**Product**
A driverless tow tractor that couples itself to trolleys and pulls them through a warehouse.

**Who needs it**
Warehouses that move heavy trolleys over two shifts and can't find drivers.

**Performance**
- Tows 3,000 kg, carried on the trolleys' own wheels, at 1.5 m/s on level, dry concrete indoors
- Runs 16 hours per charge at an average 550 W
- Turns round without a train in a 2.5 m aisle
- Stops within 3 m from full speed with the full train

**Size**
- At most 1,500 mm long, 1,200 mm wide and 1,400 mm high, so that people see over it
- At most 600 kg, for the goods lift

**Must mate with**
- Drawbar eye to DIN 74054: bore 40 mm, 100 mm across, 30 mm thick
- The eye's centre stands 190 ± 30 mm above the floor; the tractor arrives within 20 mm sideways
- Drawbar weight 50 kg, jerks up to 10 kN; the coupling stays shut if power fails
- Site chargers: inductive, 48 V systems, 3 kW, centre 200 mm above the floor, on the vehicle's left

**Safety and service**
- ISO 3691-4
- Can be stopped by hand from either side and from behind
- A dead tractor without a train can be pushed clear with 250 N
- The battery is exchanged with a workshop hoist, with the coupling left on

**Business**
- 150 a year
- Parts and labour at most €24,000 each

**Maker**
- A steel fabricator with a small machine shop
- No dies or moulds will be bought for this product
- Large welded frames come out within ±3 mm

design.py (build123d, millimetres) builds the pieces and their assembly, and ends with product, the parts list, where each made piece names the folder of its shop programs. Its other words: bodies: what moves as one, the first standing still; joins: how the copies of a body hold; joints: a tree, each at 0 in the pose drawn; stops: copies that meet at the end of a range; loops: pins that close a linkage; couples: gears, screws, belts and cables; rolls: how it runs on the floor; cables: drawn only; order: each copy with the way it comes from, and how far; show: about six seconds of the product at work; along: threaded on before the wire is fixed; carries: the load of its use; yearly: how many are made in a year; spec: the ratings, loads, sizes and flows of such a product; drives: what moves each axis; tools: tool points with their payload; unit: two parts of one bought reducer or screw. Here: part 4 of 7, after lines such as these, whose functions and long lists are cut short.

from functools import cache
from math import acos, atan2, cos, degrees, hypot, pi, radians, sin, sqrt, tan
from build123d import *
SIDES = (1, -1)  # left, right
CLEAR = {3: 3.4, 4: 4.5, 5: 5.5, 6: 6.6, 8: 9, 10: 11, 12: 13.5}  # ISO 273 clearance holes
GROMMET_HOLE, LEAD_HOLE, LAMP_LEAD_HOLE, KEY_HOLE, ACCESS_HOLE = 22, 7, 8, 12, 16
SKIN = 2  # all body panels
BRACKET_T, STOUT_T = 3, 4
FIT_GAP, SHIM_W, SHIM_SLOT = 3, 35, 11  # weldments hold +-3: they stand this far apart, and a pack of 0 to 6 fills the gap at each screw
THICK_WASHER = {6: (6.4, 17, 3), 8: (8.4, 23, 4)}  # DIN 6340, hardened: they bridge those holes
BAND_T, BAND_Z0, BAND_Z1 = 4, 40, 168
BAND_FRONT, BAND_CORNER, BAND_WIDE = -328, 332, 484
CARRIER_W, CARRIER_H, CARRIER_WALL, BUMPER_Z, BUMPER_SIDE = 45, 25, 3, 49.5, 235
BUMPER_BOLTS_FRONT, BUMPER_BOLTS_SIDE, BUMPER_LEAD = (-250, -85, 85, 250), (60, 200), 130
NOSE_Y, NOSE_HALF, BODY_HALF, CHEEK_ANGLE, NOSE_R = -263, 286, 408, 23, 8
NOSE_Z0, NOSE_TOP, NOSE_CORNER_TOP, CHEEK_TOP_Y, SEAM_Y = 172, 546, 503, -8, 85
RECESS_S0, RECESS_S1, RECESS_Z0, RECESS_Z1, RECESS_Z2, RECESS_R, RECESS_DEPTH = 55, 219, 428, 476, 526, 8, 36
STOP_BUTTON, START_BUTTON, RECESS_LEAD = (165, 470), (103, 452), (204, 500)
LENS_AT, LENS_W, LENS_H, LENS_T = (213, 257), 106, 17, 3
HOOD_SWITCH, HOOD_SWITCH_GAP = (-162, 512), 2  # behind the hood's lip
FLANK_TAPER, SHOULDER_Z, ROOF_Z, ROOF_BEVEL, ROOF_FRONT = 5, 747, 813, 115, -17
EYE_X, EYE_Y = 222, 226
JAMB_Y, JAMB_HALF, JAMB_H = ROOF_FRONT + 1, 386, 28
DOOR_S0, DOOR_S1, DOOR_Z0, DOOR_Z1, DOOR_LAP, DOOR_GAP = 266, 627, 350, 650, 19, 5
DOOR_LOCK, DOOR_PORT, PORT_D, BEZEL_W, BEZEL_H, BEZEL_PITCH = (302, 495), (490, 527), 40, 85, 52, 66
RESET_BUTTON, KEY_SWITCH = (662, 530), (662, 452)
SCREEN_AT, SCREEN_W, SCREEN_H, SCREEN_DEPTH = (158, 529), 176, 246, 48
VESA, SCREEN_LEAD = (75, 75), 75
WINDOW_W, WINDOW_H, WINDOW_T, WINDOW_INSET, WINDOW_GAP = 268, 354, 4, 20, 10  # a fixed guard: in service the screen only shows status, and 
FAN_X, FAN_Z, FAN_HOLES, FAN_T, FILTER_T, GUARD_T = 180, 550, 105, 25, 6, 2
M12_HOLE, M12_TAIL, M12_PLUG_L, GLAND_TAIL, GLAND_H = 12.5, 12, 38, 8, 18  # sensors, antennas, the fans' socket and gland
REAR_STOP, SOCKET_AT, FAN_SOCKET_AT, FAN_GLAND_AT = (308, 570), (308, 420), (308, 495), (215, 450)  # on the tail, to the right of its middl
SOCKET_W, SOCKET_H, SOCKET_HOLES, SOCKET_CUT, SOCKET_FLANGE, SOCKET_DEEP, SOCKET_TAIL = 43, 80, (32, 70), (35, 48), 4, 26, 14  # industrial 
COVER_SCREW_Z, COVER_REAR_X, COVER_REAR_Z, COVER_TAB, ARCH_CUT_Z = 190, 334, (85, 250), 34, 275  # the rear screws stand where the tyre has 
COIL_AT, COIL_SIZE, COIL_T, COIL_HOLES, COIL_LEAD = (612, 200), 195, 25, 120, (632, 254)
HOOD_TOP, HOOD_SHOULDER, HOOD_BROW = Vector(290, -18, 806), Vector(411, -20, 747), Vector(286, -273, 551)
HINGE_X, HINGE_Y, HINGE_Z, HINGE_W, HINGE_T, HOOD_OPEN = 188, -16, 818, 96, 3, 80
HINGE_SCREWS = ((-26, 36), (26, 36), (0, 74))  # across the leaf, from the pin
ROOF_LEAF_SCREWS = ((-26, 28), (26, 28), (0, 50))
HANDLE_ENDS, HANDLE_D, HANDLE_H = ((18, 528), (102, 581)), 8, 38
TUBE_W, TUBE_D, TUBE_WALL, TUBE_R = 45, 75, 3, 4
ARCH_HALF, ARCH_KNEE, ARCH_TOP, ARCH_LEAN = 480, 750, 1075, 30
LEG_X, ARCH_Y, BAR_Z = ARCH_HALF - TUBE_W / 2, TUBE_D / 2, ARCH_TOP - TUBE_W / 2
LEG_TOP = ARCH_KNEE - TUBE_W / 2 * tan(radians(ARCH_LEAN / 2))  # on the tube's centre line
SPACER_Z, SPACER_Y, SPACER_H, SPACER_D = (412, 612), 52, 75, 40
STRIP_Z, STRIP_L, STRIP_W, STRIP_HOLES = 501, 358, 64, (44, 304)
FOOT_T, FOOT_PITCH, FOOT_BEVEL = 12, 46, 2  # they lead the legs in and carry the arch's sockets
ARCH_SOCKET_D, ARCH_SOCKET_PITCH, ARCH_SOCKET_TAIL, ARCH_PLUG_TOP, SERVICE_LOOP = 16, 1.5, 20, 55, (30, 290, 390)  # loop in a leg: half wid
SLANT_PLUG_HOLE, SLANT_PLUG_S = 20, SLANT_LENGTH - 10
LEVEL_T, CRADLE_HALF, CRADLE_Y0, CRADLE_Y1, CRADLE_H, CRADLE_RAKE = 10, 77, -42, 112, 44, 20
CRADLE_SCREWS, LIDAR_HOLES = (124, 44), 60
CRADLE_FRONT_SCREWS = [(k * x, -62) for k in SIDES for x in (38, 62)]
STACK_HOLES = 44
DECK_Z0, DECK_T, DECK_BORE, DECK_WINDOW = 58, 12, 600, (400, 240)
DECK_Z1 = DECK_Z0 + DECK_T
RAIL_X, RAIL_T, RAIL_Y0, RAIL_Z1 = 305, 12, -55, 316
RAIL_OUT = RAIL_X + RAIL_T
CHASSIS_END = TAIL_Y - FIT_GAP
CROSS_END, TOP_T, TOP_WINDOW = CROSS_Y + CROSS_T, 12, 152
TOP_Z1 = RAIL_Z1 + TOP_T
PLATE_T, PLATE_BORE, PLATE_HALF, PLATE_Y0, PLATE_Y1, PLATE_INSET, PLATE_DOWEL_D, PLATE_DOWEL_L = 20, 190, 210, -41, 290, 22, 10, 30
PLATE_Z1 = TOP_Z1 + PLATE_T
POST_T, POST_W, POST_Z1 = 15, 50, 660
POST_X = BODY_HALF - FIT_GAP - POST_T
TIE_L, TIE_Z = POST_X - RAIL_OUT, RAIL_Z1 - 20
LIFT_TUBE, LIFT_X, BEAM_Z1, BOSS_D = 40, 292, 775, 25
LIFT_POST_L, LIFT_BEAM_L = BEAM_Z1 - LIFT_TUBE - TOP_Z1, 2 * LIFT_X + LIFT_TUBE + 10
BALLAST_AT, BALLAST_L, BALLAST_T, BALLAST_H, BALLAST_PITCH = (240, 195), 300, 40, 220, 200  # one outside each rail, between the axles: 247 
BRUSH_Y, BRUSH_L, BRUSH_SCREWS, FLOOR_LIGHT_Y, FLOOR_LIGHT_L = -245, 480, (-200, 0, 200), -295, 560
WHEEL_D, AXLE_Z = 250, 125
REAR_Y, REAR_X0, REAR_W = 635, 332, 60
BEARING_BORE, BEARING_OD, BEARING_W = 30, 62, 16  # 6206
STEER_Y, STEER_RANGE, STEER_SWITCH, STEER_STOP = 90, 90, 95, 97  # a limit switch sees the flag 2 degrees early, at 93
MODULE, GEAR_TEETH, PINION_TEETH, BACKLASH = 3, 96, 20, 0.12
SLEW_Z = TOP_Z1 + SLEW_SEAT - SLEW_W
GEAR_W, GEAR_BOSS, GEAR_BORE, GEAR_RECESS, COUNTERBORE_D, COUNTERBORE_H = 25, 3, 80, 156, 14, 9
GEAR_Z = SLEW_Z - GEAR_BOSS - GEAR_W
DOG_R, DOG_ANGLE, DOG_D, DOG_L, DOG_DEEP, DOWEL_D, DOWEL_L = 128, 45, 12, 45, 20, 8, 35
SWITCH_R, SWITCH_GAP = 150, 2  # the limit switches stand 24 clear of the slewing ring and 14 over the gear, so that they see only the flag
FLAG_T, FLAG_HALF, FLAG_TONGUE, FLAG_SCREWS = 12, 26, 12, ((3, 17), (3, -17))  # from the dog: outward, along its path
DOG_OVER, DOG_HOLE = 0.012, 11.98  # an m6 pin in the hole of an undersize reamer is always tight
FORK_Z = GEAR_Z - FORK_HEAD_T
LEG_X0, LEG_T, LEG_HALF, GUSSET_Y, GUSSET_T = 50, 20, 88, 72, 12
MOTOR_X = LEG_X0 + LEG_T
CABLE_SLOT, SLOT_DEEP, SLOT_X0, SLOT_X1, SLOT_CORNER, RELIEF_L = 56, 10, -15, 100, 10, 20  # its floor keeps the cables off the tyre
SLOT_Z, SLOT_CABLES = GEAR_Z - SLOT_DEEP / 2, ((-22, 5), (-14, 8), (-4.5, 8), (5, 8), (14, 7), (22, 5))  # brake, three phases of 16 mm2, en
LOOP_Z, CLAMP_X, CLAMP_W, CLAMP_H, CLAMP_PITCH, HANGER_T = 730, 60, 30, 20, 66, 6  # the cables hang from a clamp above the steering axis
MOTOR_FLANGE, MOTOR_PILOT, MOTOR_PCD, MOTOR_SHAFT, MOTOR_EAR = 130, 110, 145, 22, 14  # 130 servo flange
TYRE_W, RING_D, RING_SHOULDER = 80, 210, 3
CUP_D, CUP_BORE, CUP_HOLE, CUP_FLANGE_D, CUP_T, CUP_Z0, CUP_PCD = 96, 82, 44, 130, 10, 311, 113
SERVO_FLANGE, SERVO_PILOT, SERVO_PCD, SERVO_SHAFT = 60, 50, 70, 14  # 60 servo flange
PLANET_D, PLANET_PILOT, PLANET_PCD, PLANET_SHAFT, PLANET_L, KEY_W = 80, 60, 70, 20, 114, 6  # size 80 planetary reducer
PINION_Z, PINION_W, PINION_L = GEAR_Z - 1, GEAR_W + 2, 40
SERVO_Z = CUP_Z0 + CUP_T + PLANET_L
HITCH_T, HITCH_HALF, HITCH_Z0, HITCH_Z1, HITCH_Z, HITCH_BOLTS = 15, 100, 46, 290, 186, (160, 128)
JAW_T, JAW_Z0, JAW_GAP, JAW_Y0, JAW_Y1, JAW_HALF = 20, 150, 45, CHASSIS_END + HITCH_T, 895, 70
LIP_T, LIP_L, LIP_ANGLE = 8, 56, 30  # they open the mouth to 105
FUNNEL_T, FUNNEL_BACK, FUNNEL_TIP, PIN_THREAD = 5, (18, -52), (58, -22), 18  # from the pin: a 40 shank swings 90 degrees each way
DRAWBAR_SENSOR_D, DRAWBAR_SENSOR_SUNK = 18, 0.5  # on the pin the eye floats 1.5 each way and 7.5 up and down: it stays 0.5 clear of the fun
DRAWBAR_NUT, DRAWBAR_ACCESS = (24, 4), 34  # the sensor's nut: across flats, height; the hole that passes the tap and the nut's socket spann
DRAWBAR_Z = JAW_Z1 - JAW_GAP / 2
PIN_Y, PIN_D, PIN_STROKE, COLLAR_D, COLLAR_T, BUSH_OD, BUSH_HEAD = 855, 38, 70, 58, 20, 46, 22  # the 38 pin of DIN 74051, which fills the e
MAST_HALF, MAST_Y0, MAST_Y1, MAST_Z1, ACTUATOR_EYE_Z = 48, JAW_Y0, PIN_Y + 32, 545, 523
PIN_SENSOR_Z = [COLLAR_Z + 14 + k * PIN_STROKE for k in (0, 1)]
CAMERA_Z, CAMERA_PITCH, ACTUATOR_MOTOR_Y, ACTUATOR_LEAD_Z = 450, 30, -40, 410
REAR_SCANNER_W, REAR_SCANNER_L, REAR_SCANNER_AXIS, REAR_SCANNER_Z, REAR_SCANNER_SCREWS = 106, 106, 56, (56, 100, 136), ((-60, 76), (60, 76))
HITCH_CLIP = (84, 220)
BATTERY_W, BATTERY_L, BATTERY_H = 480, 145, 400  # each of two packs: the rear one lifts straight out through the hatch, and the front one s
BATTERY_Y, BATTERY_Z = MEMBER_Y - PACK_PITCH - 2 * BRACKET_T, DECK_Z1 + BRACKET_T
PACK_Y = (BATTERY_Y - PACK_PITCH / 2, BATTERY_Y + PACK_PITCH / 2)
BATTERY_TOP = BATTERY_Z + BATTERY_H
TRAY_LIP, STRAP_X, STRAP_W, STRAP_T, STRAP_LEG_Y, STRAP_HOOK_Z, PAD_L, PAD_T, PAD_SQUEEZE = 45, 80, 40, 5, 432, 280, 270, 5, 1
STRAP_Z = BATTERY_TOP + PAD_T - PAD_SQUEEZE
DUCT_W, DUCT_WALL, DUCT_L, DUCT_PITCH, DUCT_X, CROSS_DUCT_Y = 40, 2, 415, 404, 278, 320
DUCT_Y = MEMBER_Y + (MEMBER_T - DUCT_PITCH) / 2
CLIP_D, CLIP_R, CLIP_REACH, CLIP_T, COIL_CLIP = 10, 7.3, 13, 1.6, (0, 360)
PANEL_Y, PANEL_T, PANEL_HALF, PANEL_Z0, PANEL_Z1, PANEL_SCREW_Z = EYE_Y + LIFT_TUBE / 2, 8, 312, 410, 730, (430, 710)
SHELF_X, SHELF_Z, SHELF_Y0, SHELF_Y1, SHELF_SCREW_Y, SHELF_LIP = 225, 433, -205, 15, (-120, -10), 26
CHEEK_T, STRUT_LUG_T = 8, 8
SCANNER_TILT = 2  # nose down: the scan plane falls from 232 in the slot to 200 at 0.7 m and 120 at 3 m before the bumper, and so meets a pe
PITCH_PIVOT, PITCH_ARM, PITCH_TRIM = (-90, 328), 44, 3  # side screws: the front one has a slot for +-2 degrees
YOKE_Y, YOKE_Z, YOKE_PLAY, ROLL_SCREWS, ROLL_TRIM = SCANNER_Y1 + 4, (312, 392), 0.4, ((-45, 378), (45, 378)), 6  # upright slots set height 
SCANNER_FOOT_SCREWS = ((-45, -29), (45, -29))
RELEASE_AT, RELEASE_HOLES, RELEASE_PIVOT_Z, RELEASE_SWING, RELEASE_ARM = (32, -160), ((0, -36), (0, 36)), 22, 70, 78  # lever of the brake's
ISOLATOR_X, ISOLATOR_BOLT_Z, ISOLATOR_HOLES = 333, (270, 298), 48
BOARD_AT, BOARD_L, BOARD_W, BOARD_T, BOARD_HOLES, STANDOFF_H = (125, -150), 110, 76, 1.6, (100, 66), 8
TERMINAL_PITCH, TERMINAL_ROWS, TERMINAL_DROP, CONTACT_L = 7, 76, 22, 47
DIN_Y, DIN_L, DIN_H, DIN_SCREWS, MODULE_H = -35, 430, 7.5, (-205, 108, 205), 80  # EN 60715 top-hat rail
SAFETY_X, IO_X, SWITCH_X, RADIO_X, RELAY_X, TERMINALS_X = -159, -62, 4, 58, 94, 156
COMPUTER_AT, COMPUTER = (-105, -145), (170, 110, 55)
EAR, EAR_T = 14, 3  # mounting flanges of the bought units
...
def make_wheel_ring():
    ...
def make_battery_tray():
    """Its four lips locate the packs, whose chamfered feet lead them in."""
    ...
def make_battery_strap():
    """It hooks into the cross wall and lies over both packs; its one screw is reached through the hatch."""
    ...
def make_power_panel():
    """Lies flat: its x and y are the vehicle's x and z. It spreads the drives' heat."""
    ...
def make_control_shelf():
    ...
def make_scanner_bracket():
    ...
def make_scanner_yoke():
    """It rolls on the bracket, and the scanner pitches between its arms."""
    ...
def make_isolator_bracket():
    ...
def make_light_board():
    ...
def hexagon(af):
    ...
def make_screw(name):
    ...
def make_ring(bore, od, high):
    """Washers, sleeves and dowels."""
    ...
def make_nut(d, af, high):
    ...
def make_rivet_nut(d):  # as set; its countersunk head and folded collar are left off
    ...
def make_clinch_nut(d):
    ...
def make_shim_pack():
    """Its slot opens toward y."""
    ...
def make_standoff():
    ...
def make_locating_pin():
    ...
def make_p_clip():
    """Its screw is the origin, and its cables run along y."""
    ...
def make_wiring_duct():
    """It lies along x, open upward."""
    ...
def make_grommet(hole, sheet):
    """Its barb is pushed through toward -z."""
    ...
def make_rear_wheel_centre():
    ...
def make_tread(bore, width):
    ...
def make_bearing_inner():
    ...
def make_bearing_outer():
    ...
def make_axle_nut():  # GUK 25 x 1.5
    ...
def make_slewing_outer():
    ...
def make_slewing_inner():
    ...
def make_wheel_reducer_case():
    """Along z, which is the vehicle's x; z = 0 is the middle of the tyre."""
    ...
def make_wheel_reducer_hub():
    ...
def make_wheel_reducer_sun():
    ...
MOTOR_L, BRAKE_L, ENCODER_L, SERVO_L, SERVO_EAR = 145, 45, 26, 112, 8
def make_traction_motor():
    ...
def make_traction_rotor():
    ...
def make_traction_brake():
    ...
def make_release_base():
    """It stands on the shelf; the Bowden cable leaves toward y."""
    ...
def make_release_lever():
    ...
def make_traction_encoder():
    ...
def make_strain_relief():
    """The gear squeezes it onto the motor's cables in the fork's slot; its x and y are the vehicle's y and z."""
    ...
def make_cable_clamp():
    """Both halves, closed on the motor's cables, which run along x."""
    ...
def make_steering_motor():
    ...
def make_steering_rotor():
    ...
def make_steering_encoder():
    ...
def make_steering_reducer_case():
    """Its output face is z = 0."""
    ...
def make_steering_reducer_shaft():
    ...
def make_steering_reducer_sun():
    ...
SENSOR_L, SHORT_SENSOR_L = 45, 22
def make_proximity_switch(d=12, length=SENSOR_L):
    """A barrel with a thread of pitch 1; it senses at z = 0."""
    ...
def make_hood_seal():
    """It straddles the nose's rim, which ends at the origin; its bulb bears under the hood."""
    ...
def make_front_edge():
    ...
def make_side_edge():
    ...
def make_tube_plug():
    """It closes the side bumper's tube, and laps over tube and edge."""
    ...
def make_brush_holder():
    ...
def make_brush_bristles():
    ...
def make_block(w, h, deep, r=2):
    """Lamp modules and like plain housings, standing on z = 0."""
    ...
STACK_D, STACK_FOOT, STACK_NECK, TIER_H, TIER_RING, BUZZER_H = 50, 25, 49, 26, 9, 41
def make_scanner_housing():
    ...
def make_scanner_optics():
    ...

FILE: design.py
def make_charging_coil():
    with BuildPart() as coil:
        pad(Plane.XY, oblong((0, 0), COIL_SIZE, COIL_SIZE, 10), 0, COIL_T)
        chamfer(coil.edges().group_by(Axis.Z)[-1], 2)
        with BuildSketch(level(COIL_T - 9)):  # cooling ribs along two sides of the rim
            with GridLocations(COIL_SIZE, 9, 2, 18):
                Rectangle(6, 3)
        extrude(amount=9, mode=Mode.SUBTRACT)
        holes(Plane.XY, grid((0, 0), (COIL_HOLES, COIL_HOLES)), 5, 0, 10)
    return coil.part


HMI_T = 30


def make_screen_case():
    with BuildPart() as case:
        pad(Plane.XY, oblong((0, 0), 146, 204, 6), 0, HMI_T)
        cut(Plane.XY, oblong((0, 0), 88, 152), HMI_T - 1, HMI_T)
        holes(Plane.XY, grid((0, 0), VESA), 4, 0, 8)
    return case.part


@cache
def make_button_barrel(collar):
    """A 22 mm operator; the panel's face is z = 0."""
    with BuildPart() as barrel:
        turned([(0, -13), (11, -13), (11, 0), (14.75, 0), (14.75, collar, 1.2), (0, collar)])
    return barrel.part


def make_contact_block():
    with BuildPart() as block:
        rounds(Plane.XY, [(0, 0)], 29, -13, -SKIN)
        holes(Plane.XY, [(0, 0)], 22, -13, -SKIN)
        pad(Plane.XY, oblong((0, 0), 29.5, 29.5, 2), -19, -13)
        for k in SIDES:
            pad(Plane.XY, oblong((k * 5, 0), 9.7, 38), -CONTACT_L, -19)
    return block.part


def make_stop_barrel():
    with BuildPart() as barrel:
        add(make_button_barrel(18))
        holes(Plane.XY, [(0, 0)], 12, 6, 18)
    return barrel.part


def make_stop_head():
    with BuildPart() as head:
        turned([(0, 8), (6, 8), (6, 18), (10, 18), (10, 26), (20, 27, 1.5), (20, 39, 7), (0, 41)])
    return head.part


def make_button_cap():
    with BuildPart() as cap:
        turned([(0, 11), (12.5, 11), (12.5, 19, 2), (0, 19)])
    return cap.part


def make_key_switch():
    with BuildPart() as switch:
        add(make_button_barrel(9))
        rounds(Plane.XY, [(0, 0)], 16, 9, 14)
        pad(Plane.XZ, oblong((0, 24), 20, 22, 6), -1.2, 1.2)  # key
    return switch.part


def make_rear_camera():
    with BuildPart() as camera:
        pad(Plane.XY, oblong((0, 0), 64, 30, 8), 0, 24)
        holes(Plane.XY, [(k * 18, 0) for k in SIDES], 13, 22, 24)
        holes(Plane.XY, [(k * CAMERA_PITCH / 2, 0) for k in SIDES], 4, 0, 8)
    return camera.part


def make_antenna():
    with BuildPart() as antenna:
        turned([(0, -14), (6, -14), (6, 0), (25, 0), (23, 15, 5), (0, 15)])
    return antenna.part


def make_fan():
    with BuildPart() as fan:
        pad(Plane.XY, oblong((0, 0), 120, 120, 6), 0, FAN_T)
        with BuildSketch():
            Circle(57)
            Circle(22, mode=Mode.SUBTRACT)
            with PolarLocations(40, 7):
                Rectangle(44, 14, rotation=20, mode=Mode.SUBTRACT)
        extrude(amount=FAN_T, mode=Mode.SUBTRACT)
        holes(Plane.XY, grid((0, 0), (FAN_HOLES, FAN_HOLES)), CLEAR[4], 0, FAN_T)
    return fan.part


def make_fan_guard():
    with BuildPart() as guard:
        pad(Plane.XY, oblong((0, 0), 120, 120, 6), 0, GUARD_T)
        with BuildSketch():
            with GridLocations(0, 8, 1, 12):
                Rectangle(92, 5)
        extrude(amount=GUARD_T, mode=Mode.SUBTRACT)
        holes(Plane.XY, grid((0, 0), (FAN_HOLES, FAN_HOLES)), CLEAR[4], 0, GUARD_T)
    return guard.part


def make_fan_filter():
    with BuildPart() as grille:
        pad(Plane.XY, oblong((0, 0), 124, 124, 6), 0, FILTER_T)
        with BuildSketch():
            with GridLocations(0, 11, 1, 9):
                SlotOverall(88, 5)
        extrude(amount=FILTER_T, mode=Mode.SUBTRACT)
        holes(Plane.XY, grid((0, 0), (FAN_HOLES, FAN_HOLES)), CLEAR[4], 0, FILTER_T)
    return grille.part


# ---------------------------------------------------------------- bought: power and control

BATTERY_POSTS, POST_ROW, POST_H = (215, 170, -200), 35, 14  # keyed sockets for plus, minus and CAN, in two rows for wiring in parallel


def make_battery():
    with BuildPart() as battery:
        pad(Plane.XY, oblong((0, 0), BATTERY_W, BATTERY_L, 8), 0, BATTERY_H)
        chamfer(battery.edges().group_by(Axis.Z)[0] + battery.edges().group_by(Axis.Z)[-1], 5)
        rounds(level(BATTERY_H), [(x, k * POST_ROW) for x in BATTERY_POSTS for k in SIDES], 26, 0, POST_H)
        pad(Plane.XZ, both([(30, BATTERY_H), (30, BATTERY_H + 52, 25)]), -4, 4)  # lifting eye
        holes(Plane.XZ, [(0, BATTERY_H + 24)], 32, -4, 4)
        for k in SIDES:  # grips
            cut(level(BATTERY_H), oblong((k * 130, 0), 32, 110, 12), -25, 0)
    return battery.part


def make_arch_socket():
    """It is screwed into the arch's foot, whose top is z = 0."""
    with BuildPart() as socket:
        turned(sleeve(0, ARCH_SOCKET_D, -ARCH_SOCKET_TAIL, 18))
        pad(Plane.XY, hexagon(20), 0, 4)
    return socket.part


def make_arch_plug():
    with BuildPart() as plug:
        turned([(ARCH_SOCKET_D / 2 + 0.05, 5), (11, 5, 1), (11, 20), (9.5, 22), (9.5, ARCH_PLUG_TOP, 2), (0, ARCH_PLUG_TOP), (0, 18), (ARCH_SOCKET_D / 2 + 0.05, 18)])
    return plug.part


def make_fan_socket():
    with BuildPart() as socket:
        turned(sleeve(0, 12, -M12_TAIL, 12))
        pad(Plane.XY, hexagon(17), 0, 3)
    return socket.part


def make_fan_plug():
    with BuildPart() as plug:
        turned([(6.05, 4), (7.5, 4), (7.5, 16), (6.5, 17), (5, M12_PLUG_L, 1), (0, M12_PLUG_L), (0, 12), (6.05, 12)])
    return plug.part


def make_fan_gland():
    with BuildPart() as gland:
        turned([(2, -GLAND_TAIL), (6, -GLAND_TAIL), (6, 0), (7, 0), (7, GLAND_H, 4), (2, GLAND_H)])
        extrude(Face(Wire.make_polygon(hexagon(15)), [Wire.make_circle(6)]), 4, dir=(0, 0, 1))
    return gland.part


def make_hitch_socket():
    with BuildPart() as socket:
        pad(Plane.XY, oblong((0, 0), SOCKET_W, SOCKET_H, 4), 0, SOCKET_FLANGE)
        pad(Plane.XY, oblong((0, 0), SOCKET_W, SOCKET_H - 22, 4), 0, SOCKET_DEEP)
        pad(Plane.XY, oblong((0, 0), SOCKET_CUT[0] - 1, SOCKET_CUT[1] - 1, 2), -SOCKET_TAIL, 0)
        cut(level(SOCKET_DEEP), oblong((0, 0), *SOCKET_CUT, 2), -15, 0)
        holes(Plane.XY, grid((0, 0), SOCKET_HOLES), CLEAR[4], 0, SOCKET_FLANGE)
    return socket.part


def make_hitch_plug():
    """Its hood takes the leads in from the side; its locking lever is left off"""
    with BuildPart() as plug:
        pad(level(SOCKET_DEEP), oblong((0, 0), SOCKET_W, SOCKET_H - 22, 4), 0, SOCKET_W)
        fillet(plug.edges().group_by(Axis.Z)[-1], 3)
        pad(level(SOCKET_DEEP), oblong((0, 0), SOCKET_CUT[0] - 0.2, SOCKET_CUT[1] - 0.2, 2), -14, 0)
    return plug.part


@cache
def make_unit(size, fins=0, screw=5):
    """A housing with a flange above and below; its sockets are on the face that looks along z."""
    w, h, deep = size
    with BuildPart() as unit:
        pad(Plane.XY, oblong((0, 0), w, h + 2 * EAR, 3), 0, EAR_T)
        pad(Plane.XY, oblong((0, 0), w, h, 3), 0, deep)
        if fins:
            with BuildSketch(level(deep - 10)):
                with Locations((0, h / 4 + 8)), GridLocations(10, 0, fins, 1):
                    Rectangle(5, h / 2 - 28)
            extrude(amount=10, mode=Mode.SUBTRACT)
        holes(Plane.XY, ear_holes((0, 0), size), CLEAR[screw], 0, EAR_T)
    return unit.part


def make_contactor():
    size = CONTACTORS[0][1]
    with BuildPart() as contactor:
        pad(Plane.XY, oblong((0, 0), 24, size[1] + 2 * EAR, 8), 0, EAR_T)
        turned(sleeve(0, size[0], 0, size[2] - 10, 2))
        rounds(Plane.XY, [(0, k * 13) for k in SIDES], 14, size[2] - 10, size[2])
        holes(Plane.XY, ear_holes((0, 0), size), CLEAR[5], 0, EAR_T)
    return contactor.part


ISOLATOR_DEEP = 55


def make_isolator():
    with BuildPart() as switch:
        pad(Plane.XY, oblong((0, 0), 66, 66, 6), -ISOLATOR_DEEP, 0)
        rounds(Plane.XY, [(0, 0)], 36, 0, 10)
        pad(Plane.XY, oblong((0, 0), 10, 34, 3), 10, 26)
        holes(Plane.XY, grid((0, 0), (ISOLATOR_HOLES, ISOLATOR_HOLES)), 5, -10, 0)
    return switch.part


def make_din_rail():
    with BuildPart() as rail:
        pad(along(0), both([(13.5, 0), (13.5, DIN_H - 1), (17.5, DIN_H - 1), (17.5, DIN_H), (12.5, DIN_H), (12.5, 1)]), -DIN_L / 2, DIN_L / 2)
        holes(Plane.XY, [(x, 0) for x in DIN_SCREWS], CLEAR[4], 0, 1)
    return rail.part


@cache
def make_din_module(width, high=MODULE_H):
    """It stands on the rail's face, z = 0, and its two catches reach under the rail's edges."""
    with BuildPart() as module:
        pad(along(0), both([(0, 0), (17.5, 0), (17.5, -1), (16.9, -1), (16.9, -1.5), (18.5, -4), (45, -4), (45, high - TERMINAL_DROP), (30, high - TERMINAL_DROP), (30, high)]), -width / 2, width / 2)
        with BuildSketch(level(high - TERMINAL_DROP - 4)):  # terminals
            with GridLocations(TERMINAL_PITCH, TERMINAL_ROWS, int(width / TERMINAL_PITCH) - 1, 2):
                Circle(2)
        extrude(amount=4, mode=Mode.SUBTRACT)
    return module.part


# ---------------------------------------------------------------- places

def facing(at, z, x=None):
    return Plane(origin=at, x_dir=x, z_dir=z).location


def rear_face(y):
    """Places a flat piece whose x and y are the vehicle's x and z, with its rear face at y."""
    return across(y).location


def leg_place(k):
    return facing((k * LEG_X, ARCH_Y, BAND_Z1), (0, 0, 1), (k, 0, 0))


def slant_place(k):
    lean = radians(ARCH_LEAN)
    return facing((k * LEG_X, ARCH_Y, LEG_TOP), (-k * sin(lean), 0, cos(lean)), (k * cos(lean), 0, sin(lean)))


def side_run(k, out, s):
    return facing(flip(point(BUMPER_CHEEK, out, 0, s), k), flip(BUMPER_CHEEK.z_dir, k), flip(BUMPER_CHEEK.x_dir, k))


def axle_place(k, x):
    return seat(along(x), REAR_Y, AXLE_Z, 0, k)


def panel_place(unit):
    at, size, face = unit
    return seat(across(PANEL_Y), *at, -PANEL_T * (face > 0), 1, -face)


def handle_place(k):
    a, b = [flip(point(SKIRT, *p, SKIN), k) for p in HANDLE_ENDS]
    return facing(a, flip(SKIRT.z_dir, k), b - a)


def strut_place(x, start, end):
    return facing((x, *start), (1, 0, 0), (0, end[0] - start[0], end[1] - start[1]))


def lip_place(k):
    """Of the lower (1) or upper (-1) lip: its inner face, if drawn on, meets the jaw's edge."""
    flare = radians(LIP_ANGLE)
    return facing((0, JAW_Y1, DRAWBAR_Z - k * (JAW_GAP / 2 + LIP_T / cos(flare))), (0, sin(flare), k * cos(flare)), (k, 0, 0))


def din_place(x):
    return Location((x, DIN_Y, SHELF_Z + DIN_H))


ORIGIN = Location()
STEER = Location((*STEER_AT, 0))
AXLE = Plane((*STEER_AT, AXLE_Z), (0, 1, 0), (1, 0, 0))  # of the drive wheel
MOTOR = AXLE.offset(MOTOR_X).location
PLANET = Location((*CUP_AT, CUP_Z0 + CUP_T))
PINION_TURN = Rot(0, 0, 180 / PINION_TEETH)
SERVO = Location((*CUP_AT, SERVO_Z))
HITCH = Location((0, PIN_Y, 0))
SCANNER = Pos(0, *PITCH_PIVOT) * Rot(SCANNER_TILT, 0, 0) * Pos(0, *PITCH_PIVOT).inverse()
RELEASE = Location((*RELEASE_AT, SHELF_Z))
ARCH_SOCKETS = [Location((k * LEG_X, ARCH_Y, BAND_Z1 + FOOT_T)) for k in SIDES]
FAN_SOCKET, FAN_GLAND = seat(TAIL, *FAN_SOCKET_AT, SKIN), seat(TAIL, *FAN_GLAND_AT, 2 * SKIN)
PANEL_FOOT_PLACES = [facing(flip(point(plane, s, BAND_Z1), k), (0, 0, 1), flip(plane.z_dir, k)) for plane, s, k in PANEL_FEET]
SWITCH_FACE_Z = GEAR_Z + GEAR_W + FLAG_T + SWITCH_GAP
LIDAR = Location((0, ARCH_Y, ARCH_TOP + LEVEL_T + BRACKET_T))
DOOR_FACE = SKIN + DOOR_GAP + SKIN
PANEL_FACE = -RECESS_DEPTH
TRAY_FLOOR = SKIN - SCREEN_DEPTH
RECESS_ROOF = degrees(atan2(RECESS_Z2 - RECESS_Z1, RECESS_S1 - RECESS_S0))
RECESS_LAMP = ((RECESS_S0 + RECESS_S1) / 2 + 25, (RECESS_Z1 + RECESS_Z2) / 2 + 25 * tan(radians(RECESS_ROOF)))
RECESS_DOWN = CHEEK.x_dir * sin(radians(RECESS_ROOF)) - CHEEK.y_dir * cos(radians(RECESS_ROOF))
SENSORS = [  # place of the sensing face, and how far behind it the lock nut sits
    *[(Location((*p, SWITCH_FACE_Z)), PLATE_Z1 - SWITCH_FACE_Z) for p in LIMIT_SWITCHES],
    *[(facing((-COLLAR_D / 2 - 2, PIN_Y, z), (-1, 0, 0)), MAST_HALF + BRACKET_T - COLLAR_D / 2 - 2) for z in PIN_SENSOR_Z],
    (seat(across(HOOD_BROW.Y + HOOD_SWITCH_GAP), *HOOD_SWITCH, way=-1), NOSE_Y - HOOD_BROW.Y - HOOD_SWITCH_GAP)]
DRAWBAR_SENSOR = facing((0, PIN_Y + FUNNEL_BACK[1] - DRAWBAR_SENSOR_SUNK, DRAWBAR_Z), (0, -1, 0))
THIN_NUTS = [*[at * Pos(0, 0, nut) for at, nut in SENSORS], *[seat(SLOPE, *p, way=-1) for p in ANTENNAS], *[seat(along(-MAST_HALF), PIN_Y, z) for z in PIN_SENSOR_Z], seat(across(NOSE_Y - SKIN), *HOOD_SWITCH),
             seat(TAIL, *FAN_SOCKET_AT, way=-1)]
DUCTS = [Location((0, CROSS_DUCT_Y, TOP_Z1)), *[Location((k * DUCT_X, DUCT_Y, TOP_Z1), (0, 0, 90)) for k in SIDES]]
CLIPS = [Location((*COIL_CLIP, TOP_Z1), (0, 0, 90)), seat(MEMBER_FACE, *HITCH_CLIP, HITCH_T)]
HOLE_PLUG = slant_place(-1) * seat(along(TUBE_W / 2), 0, SLANT_PLUG_S)
START_BUTTONS = [*[seat(CHEEK, *START_BUTTON, PANEL_FACE, k) for k in SIDES], seat(FLANK, *RESET_BUTTON, SKIN)]
STOP_BUTTONS = [*[seat(CHEEK, *STOP_BUTTON, PANEL_FACE, k) for k in SIDES], seat(TAIL, *REAR_STOP, SKIN)]
BUMPER_GROMMETS = [seat(plane, BUMPER_LEAD, BUMPER_Z, -2, k) for plane, k in ((across(BAND_FRONT), 1), (BAND_CHEEK, 1), (BAND_CHEEK, -1))]
CLINCH_M4 = [*[seat(FLANK, *p, 0, -1, -1) for p in FRAME_SCREWS + WINDOW_SCREWS], *[seat(FLANK, *p, DOOR_FACE - SKIN, way=-1) for p in BEZEL_SCREWS], *[seat(TAIL, *p, way=-1) for p in SOCKET_SCREWS]]
CLINCH_M5 = [*[seat(COVER_FRONT, *COVER_SCREW, -SKIN, k, -1) for k in SIDES], *[seat(TAIL, COVER_REAR_X, z, 0, -k, -1) for k in SIDES for z in COVER_REAR_Z],
             *[seat(plane, *p, way=-1) for plane, spots in HATCH_SCREWS for p in spots]]
CLINCH_M6 = [*[seat(across(BAND_FRONT), x, BUMPER_Z, way=-1) for x in BUMPER_BOLTS_FRONT], *[seat(BAND_CHEEK, s, BUMPER_Z, 0, k, -1) for k in SIDES for s in BUMPER_BOLTS_SIDE]]


def seats(plane, spots, n=0, sides=(1,), way=1):
    return [seat(plane, *p, n, k, way) for k in sides for p in spots]


def about(at, spots):
    return [(at[0] + u, at[1] + v) for u, v in spots]


ARCH_BOLTS = [(SPACER_Y, z) for z in SPACER_Z]
SHIMS = {  # where they lie: the way out of those on the left, and their places; each slot opens against the first move
    "posts": ([(0, 70, 0)], [facing((k * (BODY_HALF - FIT_GAP), *p), (k, 0, 0), (0, 0, k)) for k in SIDES for p in ARCH_BOLTS]),
    "spacers": ([(0, -70, 0)], [facing((k * (BODY_HALF + SKIN), *p), (k, 0, 0), (0, 0, -k)) for k in SIDES for p in ARCH_BOLTS]),
    "bosses": ([(0, -70, 0), (0, 0, -60), (0, -400, 0)], seats(level(ROOF_Z - FIT_GAP), [(EYE_X, EYE_Y)], 0, SIDES)),
    "upper tail": ([(0, 0, 50), (-40, 0, 0), (0, 0, 40), (0, 60, 0)], [at * Rot(0, 0, 180) for at in seats(MEMBER_FACE, TAIL_SCREWS[1::2])]),
    "lower tail": ([(0, 0, -70)], seats(MEMBER_FACE, TAIL_SCREWS[::2])),
    "shelf": ([(0, 0, 70)], [facing((k * (SHELF_X - FIT_GAP), *p), (k, 0, 0), (0, -k, 0)) for k in SIDES for p in SHELF_SCREWS])}
ARCH_WASHERS = seats(along(POST_X), ARCH_BOLTS, 0, SIDES, -1)
SCREWS = {  # what they hold: size, places
    "ballast": ("ISO4762 M10x50", seats(along(RAIL_OUT + BALLAST_T), BALLAST_BOLTS, 0, SIDES)),
    "axles": ("ISO4762 M10x25", seats(along(RAIL_X), AXLE_BOLTS, 0, SIDES, -1)),
    "straps": ("ISO4762 M6x16", seats(level(STRAP_Z + STRAP_T), STRAP_BOLTS)),
    "drive plate": ("ISO4762 M10x35", seats(level(PLATE_Z1), PLATE_BOLTS)),
    "slewing outer": ("ISO4762 M8x35", seats(level(SLEW_Z + COUNTERBORE_H), SLEW_BOLTS, way=-1)),
    "slewing inner": ("ISO4762 M8x35", seats(level(GEAR_Z + COUNTERBORE_H), about(STEER_AT, GEAR_BOLTS), way=-1)),

    "steering stops": ("ISO4762 M8x16", seats(level(TOP_Z1), STOP_SCREWS, way=-1)),
    "flag": ("ISO7380 M5x20", [STEER * Pos(0, 0, GEAR_Z) * at for at in seats(FLAG, FLAG_SCREWS, FLAG_T)]),
    "fork": ("ISO4762 M10x35", seats(level(FORK_Z), about(STEER_AT, FORK_BOLTS), way=-1)),
    "wheel reducer": ("ISO4762 M8x25", seats(AXLE, REDUCER_BOLTS, MOTOR_X - COUNTERBORE_H)),
    "wheel ring": ("ISO4762 M8x60", seats(AXLE, HUB_BOLTS, RING_FLOOR, way=-1)),
    "traction motor": ("ISO4762 M8x30", seats(AXLE, MOTOR_BOLTS, MOTOR_X + MOTOR_EAR)),
    "steering reducer": ("ISO4762 M6x20", seats(level(CUP_Z0), circle(PLANET_PCD, 4, 45, CUP_AT), way=-1)),
    "steering motor": ("ISO4762 M5x16", seats(level(SERVO_Z + SERVO_EAR), circle(SERVO_PCD, 4, 45, CUP_AT))),
    "pinion": ("ISO4762 M6x20", seats(level(PINION_Z - 2), [CUP_AT], way=-1)),
    "cup": ("ISO4762 M8x25", seats(level(PLATE_Z1 + CUP_T), circle(CUP_PCD, 4, 45, CUP_AT))),
    "front bumper": ("ISO7380 M6x12", seats(across(BAND_FRONT), [(x, BUMPER_Z) for x in BUMPER_BOLTS_FRONT], BAND_T + CARRIER_WALL)),
    "side bumpers": ("ISO7380 M6x12", seats(BAND_CHEEK, [(s, BUMPER_Z) for s in BUMPER_BOLTS_SIDE], BAND_T + CARRIER_WALL, SIDES)),
    "corner plates": ("ISO7380 M5x12", seats(level(BUMPER_Z + CARRIER_H / 2 + SKIN), CORNER_HOLES, 0, SIDES)),
    "brush": ("ISO7380 M5x12", seats(level(DECK_Z0 - 3), [(x, BRUSH_Y) for x in BRUSH_SCREWS], way=-1)),
    "panel units": ("ISO7380 M5x10", [panel_place(unit) * Pos(*p, EAR_T) for unit in PANEL_UNITS for p in ear_holes((0, 0), unit[1])]),
    "panel": ("ISO7380 M5x20", seats(across(PANEL_Y + PANEL_T), PANEL_SCREWS, way=-1)),
    "isolator": ("ISO7380 M5x12", seats(along(ISOLATOR_X + STOUT_T), grid((ISOLATOR_Y, DOOR_PORT[1]), (ISOLATOR_HOLES, ISOLATOR_HOLES)))),
    "isolator bracket": ("ISO4762 M6x12", seats(along(RAIL_OUT + STOUT_T), ISOLATOR_BOLTS)),
    "scanner": ("ISO7380 M5x12", seats(along(YOKE_HALF + STOUT_T), PITCH_SCREWS, 0, SIDES)),
    "scanner yoke": ("ISO7380 M5x10", seats(across(YOKE_Y + 2 * STOUT_T), ROLL_SCREWS, way=-1)),
    "scanner bracket": ("ISO4762 M8x16", seats(level(PLATE_Z1 + STOUT_T), SCANNER_FOOT_SCREWS)),
    "computer": ("ISO7380 M4x8", seats(level(SHELF_Z + EAR_T), COMPUTER_SCREWS)),
    "release": ("ISO7380 M4x8", seats(level(SHELF_Z + EAR_T), RELEASE_SCREWS)),
    "DIN rail": ("ISO7380 M4x6", seats(level(SHELF_Z + 1), [(x, DIN_Y) for x in DIN_SCREWS])),
    "board": ("ISO7380 M3x6", seats(level(SHELF_Z + STANDOFF_H + BOARD_T), grid(BOARD_AT, BOARD_HOLES))),
    "shelf": ("ISO7380 M4x20", seats(along(SHELF_X + CHEEK_T), SHELF_SCREWS, 0, SIDES)),
    "ducts": ("ISO7380 M5x10", seats(level(TOP_Z1 + DUCT_WALL), DUCT_SCREWS)),
    "coil clip": ("ISO7380 M5x10", [CLIPS[0] * Pos(0, 0, CLIP_T)]),
    "cable clamp": ("ISO4762 M6x25", seats(level(LOOP_Z + CLAMP_H / 2 + HANGER_T), CLAMP_SCREWS)),
    "nose feet": ("ISO7380 M6x10", seats(level(BAND_Z1 + BRACKET_T), NOSE_FOOT_SCREWS)),
    "hitch socket": ("ISO7380 M4x10", seats(TAIL, SOCKET_SCREWS, SKIN + SOCKET_FLANGE)),
    "fans": ("ISO7380 M4x40", seats(TAIL, FAN_SCREWS, 2 * SKIN + FILTER_T)),
    "hatch": ("ISO7380 M5x8", [at for plane, spots in HATCH_SCREWS for at in seats(plane, spots, 2 * SKIN)]),
    "screen": ("ISO7380 M4x8", seats(FLANK, grid(SCREEN_AT, VESA), TRAY_FLOOR - SKIN, (-1,), -1)),
    "screen frame": ("ISO7380 M4x8", seats(FLANK, FRAME_SCREWS, 2 * SKIN, (-1,))),
    "window": ("ISO7380 M4x20", seats(FLANK, WINDOW_SCREWS, SKIN + WINDOW_GAP + WINDOW_T, (-1,))),
    "bezel": ("ISO7380 M4x6", seats(FLANK, BEZEL_SCREWS, DOOR_FACE + SKIN)),
    "door": ("ISO7380 M4x6", seats(FLANK, DOOR_HINGE_SCREWS, way=-1)),
    "tail": ("ISO4762 M6x20", seats(TAIL, TAIL_SCREWS, SKIN + THICK_WASHER[6][2])),
    "coil": ("ISO7380 M5x10", seats(COVER_SIDE, grid(COIL_AT, (COIL_HOLES, COIL_HOLES)), way=-1)),
    "cover fronts": ("ISO7380 M5x10", seats(COVER_FRONT, [COVER_SCREW], SKIN, SIDES)),
    "cover rears": ("ISO7380 M5x10", seats(TAIL, [(COVER_REAR_X, z) for z in COVER_REAR_Z], 2 * SKIN, SIDES[::-1])),
    "camera": ("ISO7380 M4x8", seats(across(MAST_Y1), [(k * CAMERA_PITCH / 2, CAMERA_Z) for k in SIDES])),
    "actuator": ("ISO4762 M8x120", seats(along(MAST_HALF + BRACKET_T + SKIN), [(PIN_Y, ACTUATOR_EYE_Z)])),
    "rear scanner": ("ISO7380 M5x12", seats(MEMBER_FACE, REAR_SCANNER_SCREWS, HITCH_T + EAR_T)),
    "hitch clip": ("ISO7380 M5x10", [CLIPS[1] * Pos(0, 0, CLIP_T)]),
    "hitch": ("ISO4762 M12x30", seats(MEMBER_FACE, grid((0, HITCH_Z), HITCH_BOLTS), HITCH_T)),
    "lidar": ("ISO7380 M5x10", seats(level(ARCH_TOP + LEVEL_T), grid((0, ARCH_Y), (LIDAR_HOLES, LIDAR_HOLES)), way=-1)),
    "cradle": ("ISO7380 M5x25", seats(level(ARCH_TOP + LEVEL_T + BRACKET_T), grid((0, ARCH_Y), CRADLE_SCREWS))),
    "cradle front": ("ISO7380 M4x10", seats(level(ARCH_TOP + LEVEL_T + BRACKET_T), about((0, ARCH_Y), CRADLE_FRONT_SCREWS))),
    "stack light": ("ISO4762 M4x35", seats(level(ARCH_TOP - TUBE_W - STACK_FOOT), grid((0, ARCH_Y), (STACK_HOLES, STACK_HOLES)), way=-1)),
    "arch feet": ("ISO4762 M6x16", seats(level(BAND_Z1 + FOOT_T), FOOT_BOLTS)),
    "arch sides": ("ISO4762 M8x65", seats(along(ARCH_HALF - TUBE_W + TUBE_WALL), ARCH_BOLTS, 0, SIDES)),
    "strips": ("ISO7380 M4x10", seats(along(ARCH_HALF + SKIN), grid((ARCH_Y, STRIP_Z), STRIP_HOLES), 0, SIDES)),
    "hood leaves": ("ISO7380 M5x10", seats(HOOD, leaf_screws(HINGE_SCREWS), SKIN + HINGE_T)),
    "handles": ("ISO7380 M5x10", seats(SKIRT, HANDLE_ENDS, 0, SIDES, -1)),
    "roof leaves": ("ISO7380 M5x10", seats(ROOF, leaf_screws(ROOF_LEAF_SCREWS), SKIN + HINGE_T)),
}
RIVET_NUTS = {d: [at * Pos(0, 0, -grip) for job, grip in jobs for at in SCREWS[job][1]]  # under the screws that go into tubes
              for d, jobs in ((4, (("strips", SKIN), ("stack light", STACK_FOOT))), (5, (("corner plates", SKIN), ("panel", PANEL_T), ("cradle", LEVEL_T + BRACKET_T))))}


def screws_of(size):
    return [at * make_screw(size) for kind, places in SCREWS.values() if kind == size for at in places]


def screw_piece(size):
    return ("Cap screw " if size.startswith("ISO4762") else "Button head screw ") + size.split()[1]


def screw_copies(job):
    """Names of the screws that do a job."""
    size, before = SCREWS[job][0], list(SCREWS)[:list(SCREWS).index(job)]
    first = sum(len(SCREWS[other][1]) for other in before if SCREWS[other][0] == size)
    return [f"{screw_piece(size)}-{first + k + 1}" for k in range(len(SCREWS[job][1]))]


def at_each(places, piece):
    return [at * piece for at in places]


if __name__ == "__main__":
    assembly = Compound(children=[
        ORIGIN * make_deck(),  # Deck-1
        *at_each([prism_place(along(0), RAIL_X, RAIL_OUT, k) for k in SIDES], make_rail()),  # Rail
        rear_face(CROSS_END) * make_cross_wall(),  # Cross wall-1
        rear_face(CHASSIS_END) * make_rear_member(),  # Rear member-1
        ORIGIN * make_band_skirt(),  # Band skirt-1
        ORIGIN * make_band_top(),  # Band top-1
        Location((0, 0, RAIL_Z1)) * make_top_deck(),  # Top deck-1
        Location((0, 0, TOP_Z1)) * make_drive_plate(),  # Drive plate-1
        *at_each(seats(level(RAIL_Z1 + 2), PLATE_DOWELS), make_ring(0, PLATE_DOWEL_D, PLATE_DOWEL_L)),  # Plate dowel
        *at_each([Location((k * (POST_X + POST_T / 2), SPACER_Y, BAND_Z1)) for k in SIDES], make_arch_post()),  # Arch post
        *at_each([facing((k * RAIL_OUT, SPACER_Y, TIE_Z), (k, 0, 0), (0, 0, 1)) for k in SIDES], make_post_tie()),  # Post tie
        *at_each([Location((k * LIFT_X, EYE_Y, TOP_Z1)) for k in SIDES], make_lifting_post()),  # Lifting post
        facing((-LIFT_BEAM_L / 2, EYE_Y, BEAM_Z1 - LIFT_TUBE / 2), (1, 0, 0), (0, 1, 0)) * make_lifting_beam(),  # Lifting beam-1
        *at_each([Location((k * EYE_X, EYE_Y, BEAM_Z1)) for k in SIDES], make_lifting_boss()),  # Lifting boss
        *at_each([prism_place(along(0), SHELF_X, SHELF_X + CHEEK_T, k) for k in SIDES], make_shelf_cheek()),  # Shelf cheek
        Location((0, 0, LOOP_Z + CLAMP_H / 2)) * make_cable_hanger(),  # Cable hanger-1
        Location((CLAMP_X, STEER_Y, LOOP_Z)) * make_cable_clamp(),  # Cable clamp-1
        *at_each(DUCTS, make_wiring_duct()),  # Wiring duct
        *at_each(CLIPS, make_p_clip()),  # Cable clip
        *at_each([facing((k * (RAIL_OUT + BALLAST_T / 2), *BALLAST_AT), (0, 1, 0), (1, 0, 0)) for k in SIDES], make_ballast_bar()),  # Ballast bar
        *at_each([axle_place(k, RAIL_OUT) for k in SIDES], make_stub_axle()),  # Stub axle
        *at_each([axle_place(k, REAR_X0) for k in SIDES], make_rear_wheel_centre()),  # Rear wheel centre
        *at_each([axle_place(k, REAR_X0) for k in SIDES], make_tread(WHEEL_D - 30, REAR_W)),  # Rear wheel tread
        *at_each([axle_place(k, x) for k in SIDES for x in (REAR_X0, REAR_X0 + REAR_W - BEARING_W)], make_bearing_inner()),  # Wheel bearing inner ring
        *at_each([axle_place(k, x) for k in SIDES for x in (REAR_X0, REAR_X0 + REAR_W - BEARING_W)], make_bearing_outer()),  # Wheel bearing outer ring
        *at_each([axle_place(k, REAR_X0 + BEARING_W) for k in SIDES], make_bearing_spacer()),  # Bearing spacer
        *at_each([axle_place(k, REAR_X0 + REAR_W) for k in SIDES], make_axle_nut()),  # Axle lock nut
        STEER * Pos(0, 0, SLEW_Z) * make_slewing_outer(),  # Slewing bearing outer ring-1
        STEER * Pos(0, 0, SLEW_Z) * make_slewing_inner(),  # Slewing bearing inner ring-1
        STEER * Pos(0, 0, GEAR_Z) * make_steering_gear(),  # Steering gear-1
        STEER * Pos(*DOG_AT, GEAR_Z + GEAR_W - DOG_DEEP) * make_ring(0, DOG_D + DOG_OVER, DOG_L),  # Steering dog-1
        STEER * Pos(0, 0, GEAR_Z) * FLAG.location * make_limit_flag(),  # Limit flag-1
        *at_each([STEER * Pos(*p, FORK_Z + 1) for p in FORK_DOWELS], make_ring(0, DOWEL_D, DOWEL_L)),  # Dowel
        seat(along(SLOT_X1 - RELIEF_L), STEER_Y, SLOT_Z) * make_strain_relief(),  # Strain relief-1
        STEER * Pos(0, 0, FORK_Z) * make_fork_head(),  # Fork head-1
        AXLE.offset(LEG_X0).location * make_fork_leg(),  # Fork leg-1
        *at_each([Location((MOTOR_X, STEER_Y + y, FORK_Z), (90, 0, 0)) for y in (GUSSET_Y + GUSSET_T, -GUSSET_Y)], make_fork_gusset()),  # Fork gusset
        AXLE.location * make_wheel_reducer_case(),  # Wheel reducer case-1
        AXLE.location * make_wheel_reducer_hub(),  # Wheel reducer hub-1
        AXLE.location * make_wheel_reducer_sun(),  # Wheel reducer sun shaft-1
        AXLE.location * make_wheel_ring(),  # Wheel ring-1
        AXLE.offset(-TYRE_W / 2).location * make_tread(RING_D, TYRE_W),  # Drive tyre-1
        MOTOR * make_traction_motor(),  # Traction motor stator-1
        MOTOR * make_traction_rotor(),  # Traction motor rotor-1
        MOTOR * make_traction_brake(),  # Traction motor brake-1
        MOTOR * make_traction_encoder(),  # Traction motor encoder-1
        Location((*CUP_AT, CUP_Z0)) * make_steering_cup(),  # Steering cup-1
        PLANET * make_steering_reducer_case(),  # Steering reducer case-1
        PLANET * PINION_TURN * make_steering_reducer_shaft(),  # Steering reducer output shaft-1
        PLANET * make_steering_reducer_sun(),  # Steering reducer sun shaft-1
        SERVO * make_steering_motor(),  # Steering motor stator-1
        SERVO * make_steering_rotor(),  # Steering motor rotor-1
        SERVO * make_steering_encoder(),  # Steering motor encoder-1
        Location((*CUP_AT, PINION_Z)) * PINION_TURN * make_steering_pinion(),  # Steering pinion-1
        Location((*CUP_AT, PINION_Z - 2)) * make_ring(6.4, 30, 2),  # Pinion washer-1
        *at_each([at for at, nut in SENSORS], make_proximity_switch()),  # Proximity switch
        DRAWBAR_SENSOR * make_proximity_switch(DRAWBAR_SENSOR_D, SHORT_SENSOR_L),  # Drawbar sensor-1
        DRAWBAR_SENSOR * Pos(0, 0, FUNNEL_T - DRAWBAR_SENSOR_SUNK) * make_nut(DRAWBAR_SENSOR_D, *DRAWBAR_NUT),  # Sensor nut M18x1-1
        *at_each(THIN_NUTS, make_nut(12, 18, 6)),  # Thin nut M12x1
        BUMPER_FRONT.location * Pos(CARRIER_W / 2, 0, -BUMPER_HALF - CARRIER_GAIN) * make_front_bumper_carrier(),  # Front bumper carrier-1
        *at_each([side_run(k, CARRIER_W / 2, -CARRIER_GAIN) for k in SIDES], make_side_bumper_carrier()),  # Side bumper carrier
        *at_each([prism_place(level(BUMPER_Z + CARRIER_H / 2), 0, SKIN, k) for k in SIDES], make_corner_plate()),  # Corner plate
        BUMPER_FRONT.location * Pos(CARRIER_W, 0, -BUMPER_HALF - 2 * CARRIER_GAIN) * make_front_edge(),  # Front safety edge-1
        *at_each([side_run(k, CARRIER_W, -2 * CARRIER_GAIN) for k in SIDES], make_side_edge()),  # Side safety edge
        *at_each(BUMPER_GROMMETS, make_ring(4.2, LEAD_HOLE + 0.2, BAND_T + CARRIER_W + 2)),  # Bumper grommet
        *at_each([side_run(k, CARRIER_W / 2, BUMPER_SIDE) for k in SIDES], make_tube_plug()),  # Tube plug
        Location((0, BRUSH_Y, DECK_Z0)) * make_brush_holder(),  # Brush holder-1
        Location((0, BRUSH_Y, DECK_Z0)) * make_brush_bristles(),  # Brush bristles-1
        Location((0, FLOOR_LIGHT_Y, DECK_Z0 - 8)) * make_block(FLOOR_LIGHT_L, 14, 8),  # Floor light-1
        Location((0, BATTERY_Y, DECK_Z1)) * make_battery_tray(),  # Battery tray-1
        *at_each([Location((0, y, BATTERY_Z)) for y in PACK_Y], make_battery()),  # Battery
        *at_each([Location((k * STRAP_X, 0, 0)) for k in SIDES], make_battery_strap()),  # Battery strap
        *at_each([Location((k * STRAP_X, BATTERY_Y, BATTERY_TOP - PAD_SQUEEZE)) for k in SIDES], make_block(STRAP_W, PAD_L, PAD_T, 0)),  # Battery pad
        rear_face(PANEL_Y + PANEL_T) * make_power_panel(),  # Power panel-1
        panel_place(TRACTION_DRIVE) * make_unit(TRACTION_DRIVE[1], 13),  # Traction servo drive-1
        panel_place(STEERING_DRIVE) * make_unit(STEERING_DRIVE[1], 7),  # Steering servo drive-1
        panel_place(CONVERTER) * make_unit(CONVERTER[1]),  # DC converter-1

        panel_place(CHARGER) * make_unit(CHARGER[1], 18),  # Charging rectifier-1
        panel_place(FUSE) * make_unit(FUSE[1]),  # Main fuse-1
        panel_place(BUSBAR) * make_unit(BUSBAR[1]),  # Minus busbar-1
        panel_place(RESISTOR) * make_unit(RESISTOR[1]),  # Precharge module-1
        *at_each([panel_place(unit) for unit in (*CONTACTORS, CHARGE_CONTACTOR)], make_contactor()),  # Contactor
        *at_each([panel_place(unit) for unit in BRANCH_FUSES], make_unit(BRANCH_FUSES[0][1])),  # Branch fuse
        panel_place(CHARGE_FUSE) * make_unit(CHARGE_FUSE[1]),  # Charge fuse-1
        panel_place(PRECHARGE_FUSE) * make_unit(PRECHARGE_FUSE[1]),  # Precharge fuse-1
        *at_each(seats(across(PANEL_Y), PANEL_GROMMETS, way=-1), make_grommet(PANEL_HOLE, PANEL_T)),  # Panel grommet
        ORIGIN * make_isolator_bracket(),  # Isolator bracket-1
        seat(along(ISOLATOR_X), ISOLATOR_Y, DOOR_PORT[1]) * make_isolator(),  # Isolator-1
        ORIGIN * make_scanner_bracket(),  # Scanner bracket-1
        ORIGIN * make_scanner_yoke(),  # Scanner yoke-1
        SCANNER * make_scanner_housing(),  # Safety scanner housing-1
        SCANNER * make_scanner_optics(),  # Safety scanner optics-1
        ORIGIN * make_control_shelf(),  # Control shelf-1
        RELEASE * make_release_base(),  # Brake release base-1
        RELEASE * make_release_lever(),  # Brake release lever-1
        Location((*COMPUTER_AT, SHELF_Z), (0, 0, 90)) * make_unit((COMPUTER[1], COMPUTER[0], COMPUTER[2]), 9, 4),  # Navigation computer-1
        Location((0, DIN_Y, SHELF_Z)) * make_din_rail(),  # DIN rail-1
        din_place(SAFETY_X) * make_din_module(112.5),  # Safety controller-1
        din_place(IO_X) * make_din_module(72),  # Input output module-1
        din_place(SWITCH_X) * make_din_module(52),  # Ethernet switch-1
        din_place(RADIO_X) * make_din_module(45),  # Wireless client-1
        din_place(RELAY_X) * make_din_module(22.5),  # Hitch safety relay-1
        din_place(TERMINALS_X) * make_din_module(84),  # Fused terminal block-1
        *at_each(seats(level(SHELF_Z), grid(BOARD_AT, BOARD_HOLES)), make_standoff()),  # Board standoff
        Location((*BOARD_AT, SHELF_Z + STANDOFF_H)) * make_light_board(),  # Light board-1
        ORIGIN * make_nose(),  # Nose-1
        ORIGIN * make_nose_sill(),  # Nose sill-1
        ORIGIN * make_slot_liner(),  # Slot liner-1
        *at_each([prism_place(CHEEK, PANEL_FACE, 0, k) for k in SIDES], make_lower_recess_wall()),  # Lower recess wall
        *at_each([prism_place(CHEEK, PANEL_FACE, 0, k) for k in SIDES], make_upper_recess_wall()),  # Upper recess wall
        *at_each([prism_place(CHEEK, PANEL_FACE - SKIN, PANEL_FACE, k) for k in SIDES], make_button_panel()),  # Button panel
        *at_each(PANEL_FOOT_PLACES[::2], make_panel_foot()),  # Panel foot
        *at_each(PANEL_FOOT_PLACES[1::2], make_slotted_panel_foot()),  # Slotted panel foot
        *at_each([at for way, places in SHIMS.values() for at in places], make_shim_pack()),  # Shim pack
        *at_each(seats(TAIL, TAIL_SCREWS, SKIN), make_ring(*THICK_WASHER[6])),  # Thick washer M6
        *at_each(ARCH_WASHERS, make_ring(*THICK_WASHER[8])),  # Thick washer M8
        *at_each(seats(level(BAND_Z1), BODY_PINS), make_locating_pin()),  # Locating pin
        *at_each(seats(CHEEK, [LENS_AT], 0, SIDES, -1), make_cheek_lens()),  # Cheek lens
        *at_each(seats(CHEEK, [LENS_AT], -LENS_T, SIDES, -1), make_block(LENS_W, 20, 8)),  # Cheek lamp
        *at_each([facing(flip(point(CHEEK, *RECESS_LAMP, PANEL_FACE + 8), k), flip(RECESS_DOWN, k), flip(CHEEK.z_dir, k)) for k in SIDES], make_block(10, 50, 4)),  # Recess lamp
        *at_each(seats(CHEEK, [RECESS_LEAD], PANEL_FACE - SKIN, SIDES), make_grommet(LAMP_LEAD_HOLE, SKIN)),  # Recess grommet
        *at_each(STOP_BUTTONS, make_stop_barrel()),  # Stop button barrel
        *at_each(STOP_BUTTONS, make_stop_head()),  # Stop button head
        *at_each(STOP_BUTTONS, make_contact_block()),  # Stop button contacts
        *at_each(START_BUTTONS, make_button_barrel(11)),  # Green button barrel
        *at_each(START_BUTTONS, make_button_cap()),  # Green button cap
        *at_each(START_BUTTONS, make_contact_block()),  # Green button contacts
        Location((0, NOSE_Y - SKIN / 2, NOSE_TOP)) * make_hood_seal(),  # Hood seal-1
        ORIGIN * make_roof(),  # Roof-1
        ORIGIN * make_left_flank(),  # Left flank-1
        ORIGIN * make_right_flank(),  # Right flank-1
        ORIGIN * make_roof_stiffener(),  # Roof stiffener-1
        rear_face(JAMB_Y + SKIN) * make_hood_jamb(),  # Hood jamb-1
        ORIGIN * make_tail_hatch(),  # Tail hatch-1
        *at_each(CLINCH_M4, make_clinch_nut(4)),  # Clinch nut M4
        *at_each(CLINCH_M5, make_clinch_nut(5)),  # Clinch nut M5
        *at_each(CLINCH_M6, make_clinch_nut(6)),  # Clinch nut M6
        *at_each(RIVET_NUTS[4], make_rivet_nut(4)),  # Rivet nut M4
        *at_each(RIVET_NUTS[5], make_rivet_nut(5)),  # Rivet nut M5
        seat(TAIL, *SOCKET_AT, SKIN) * make_hitch_socket(),  # Hitch socket-1
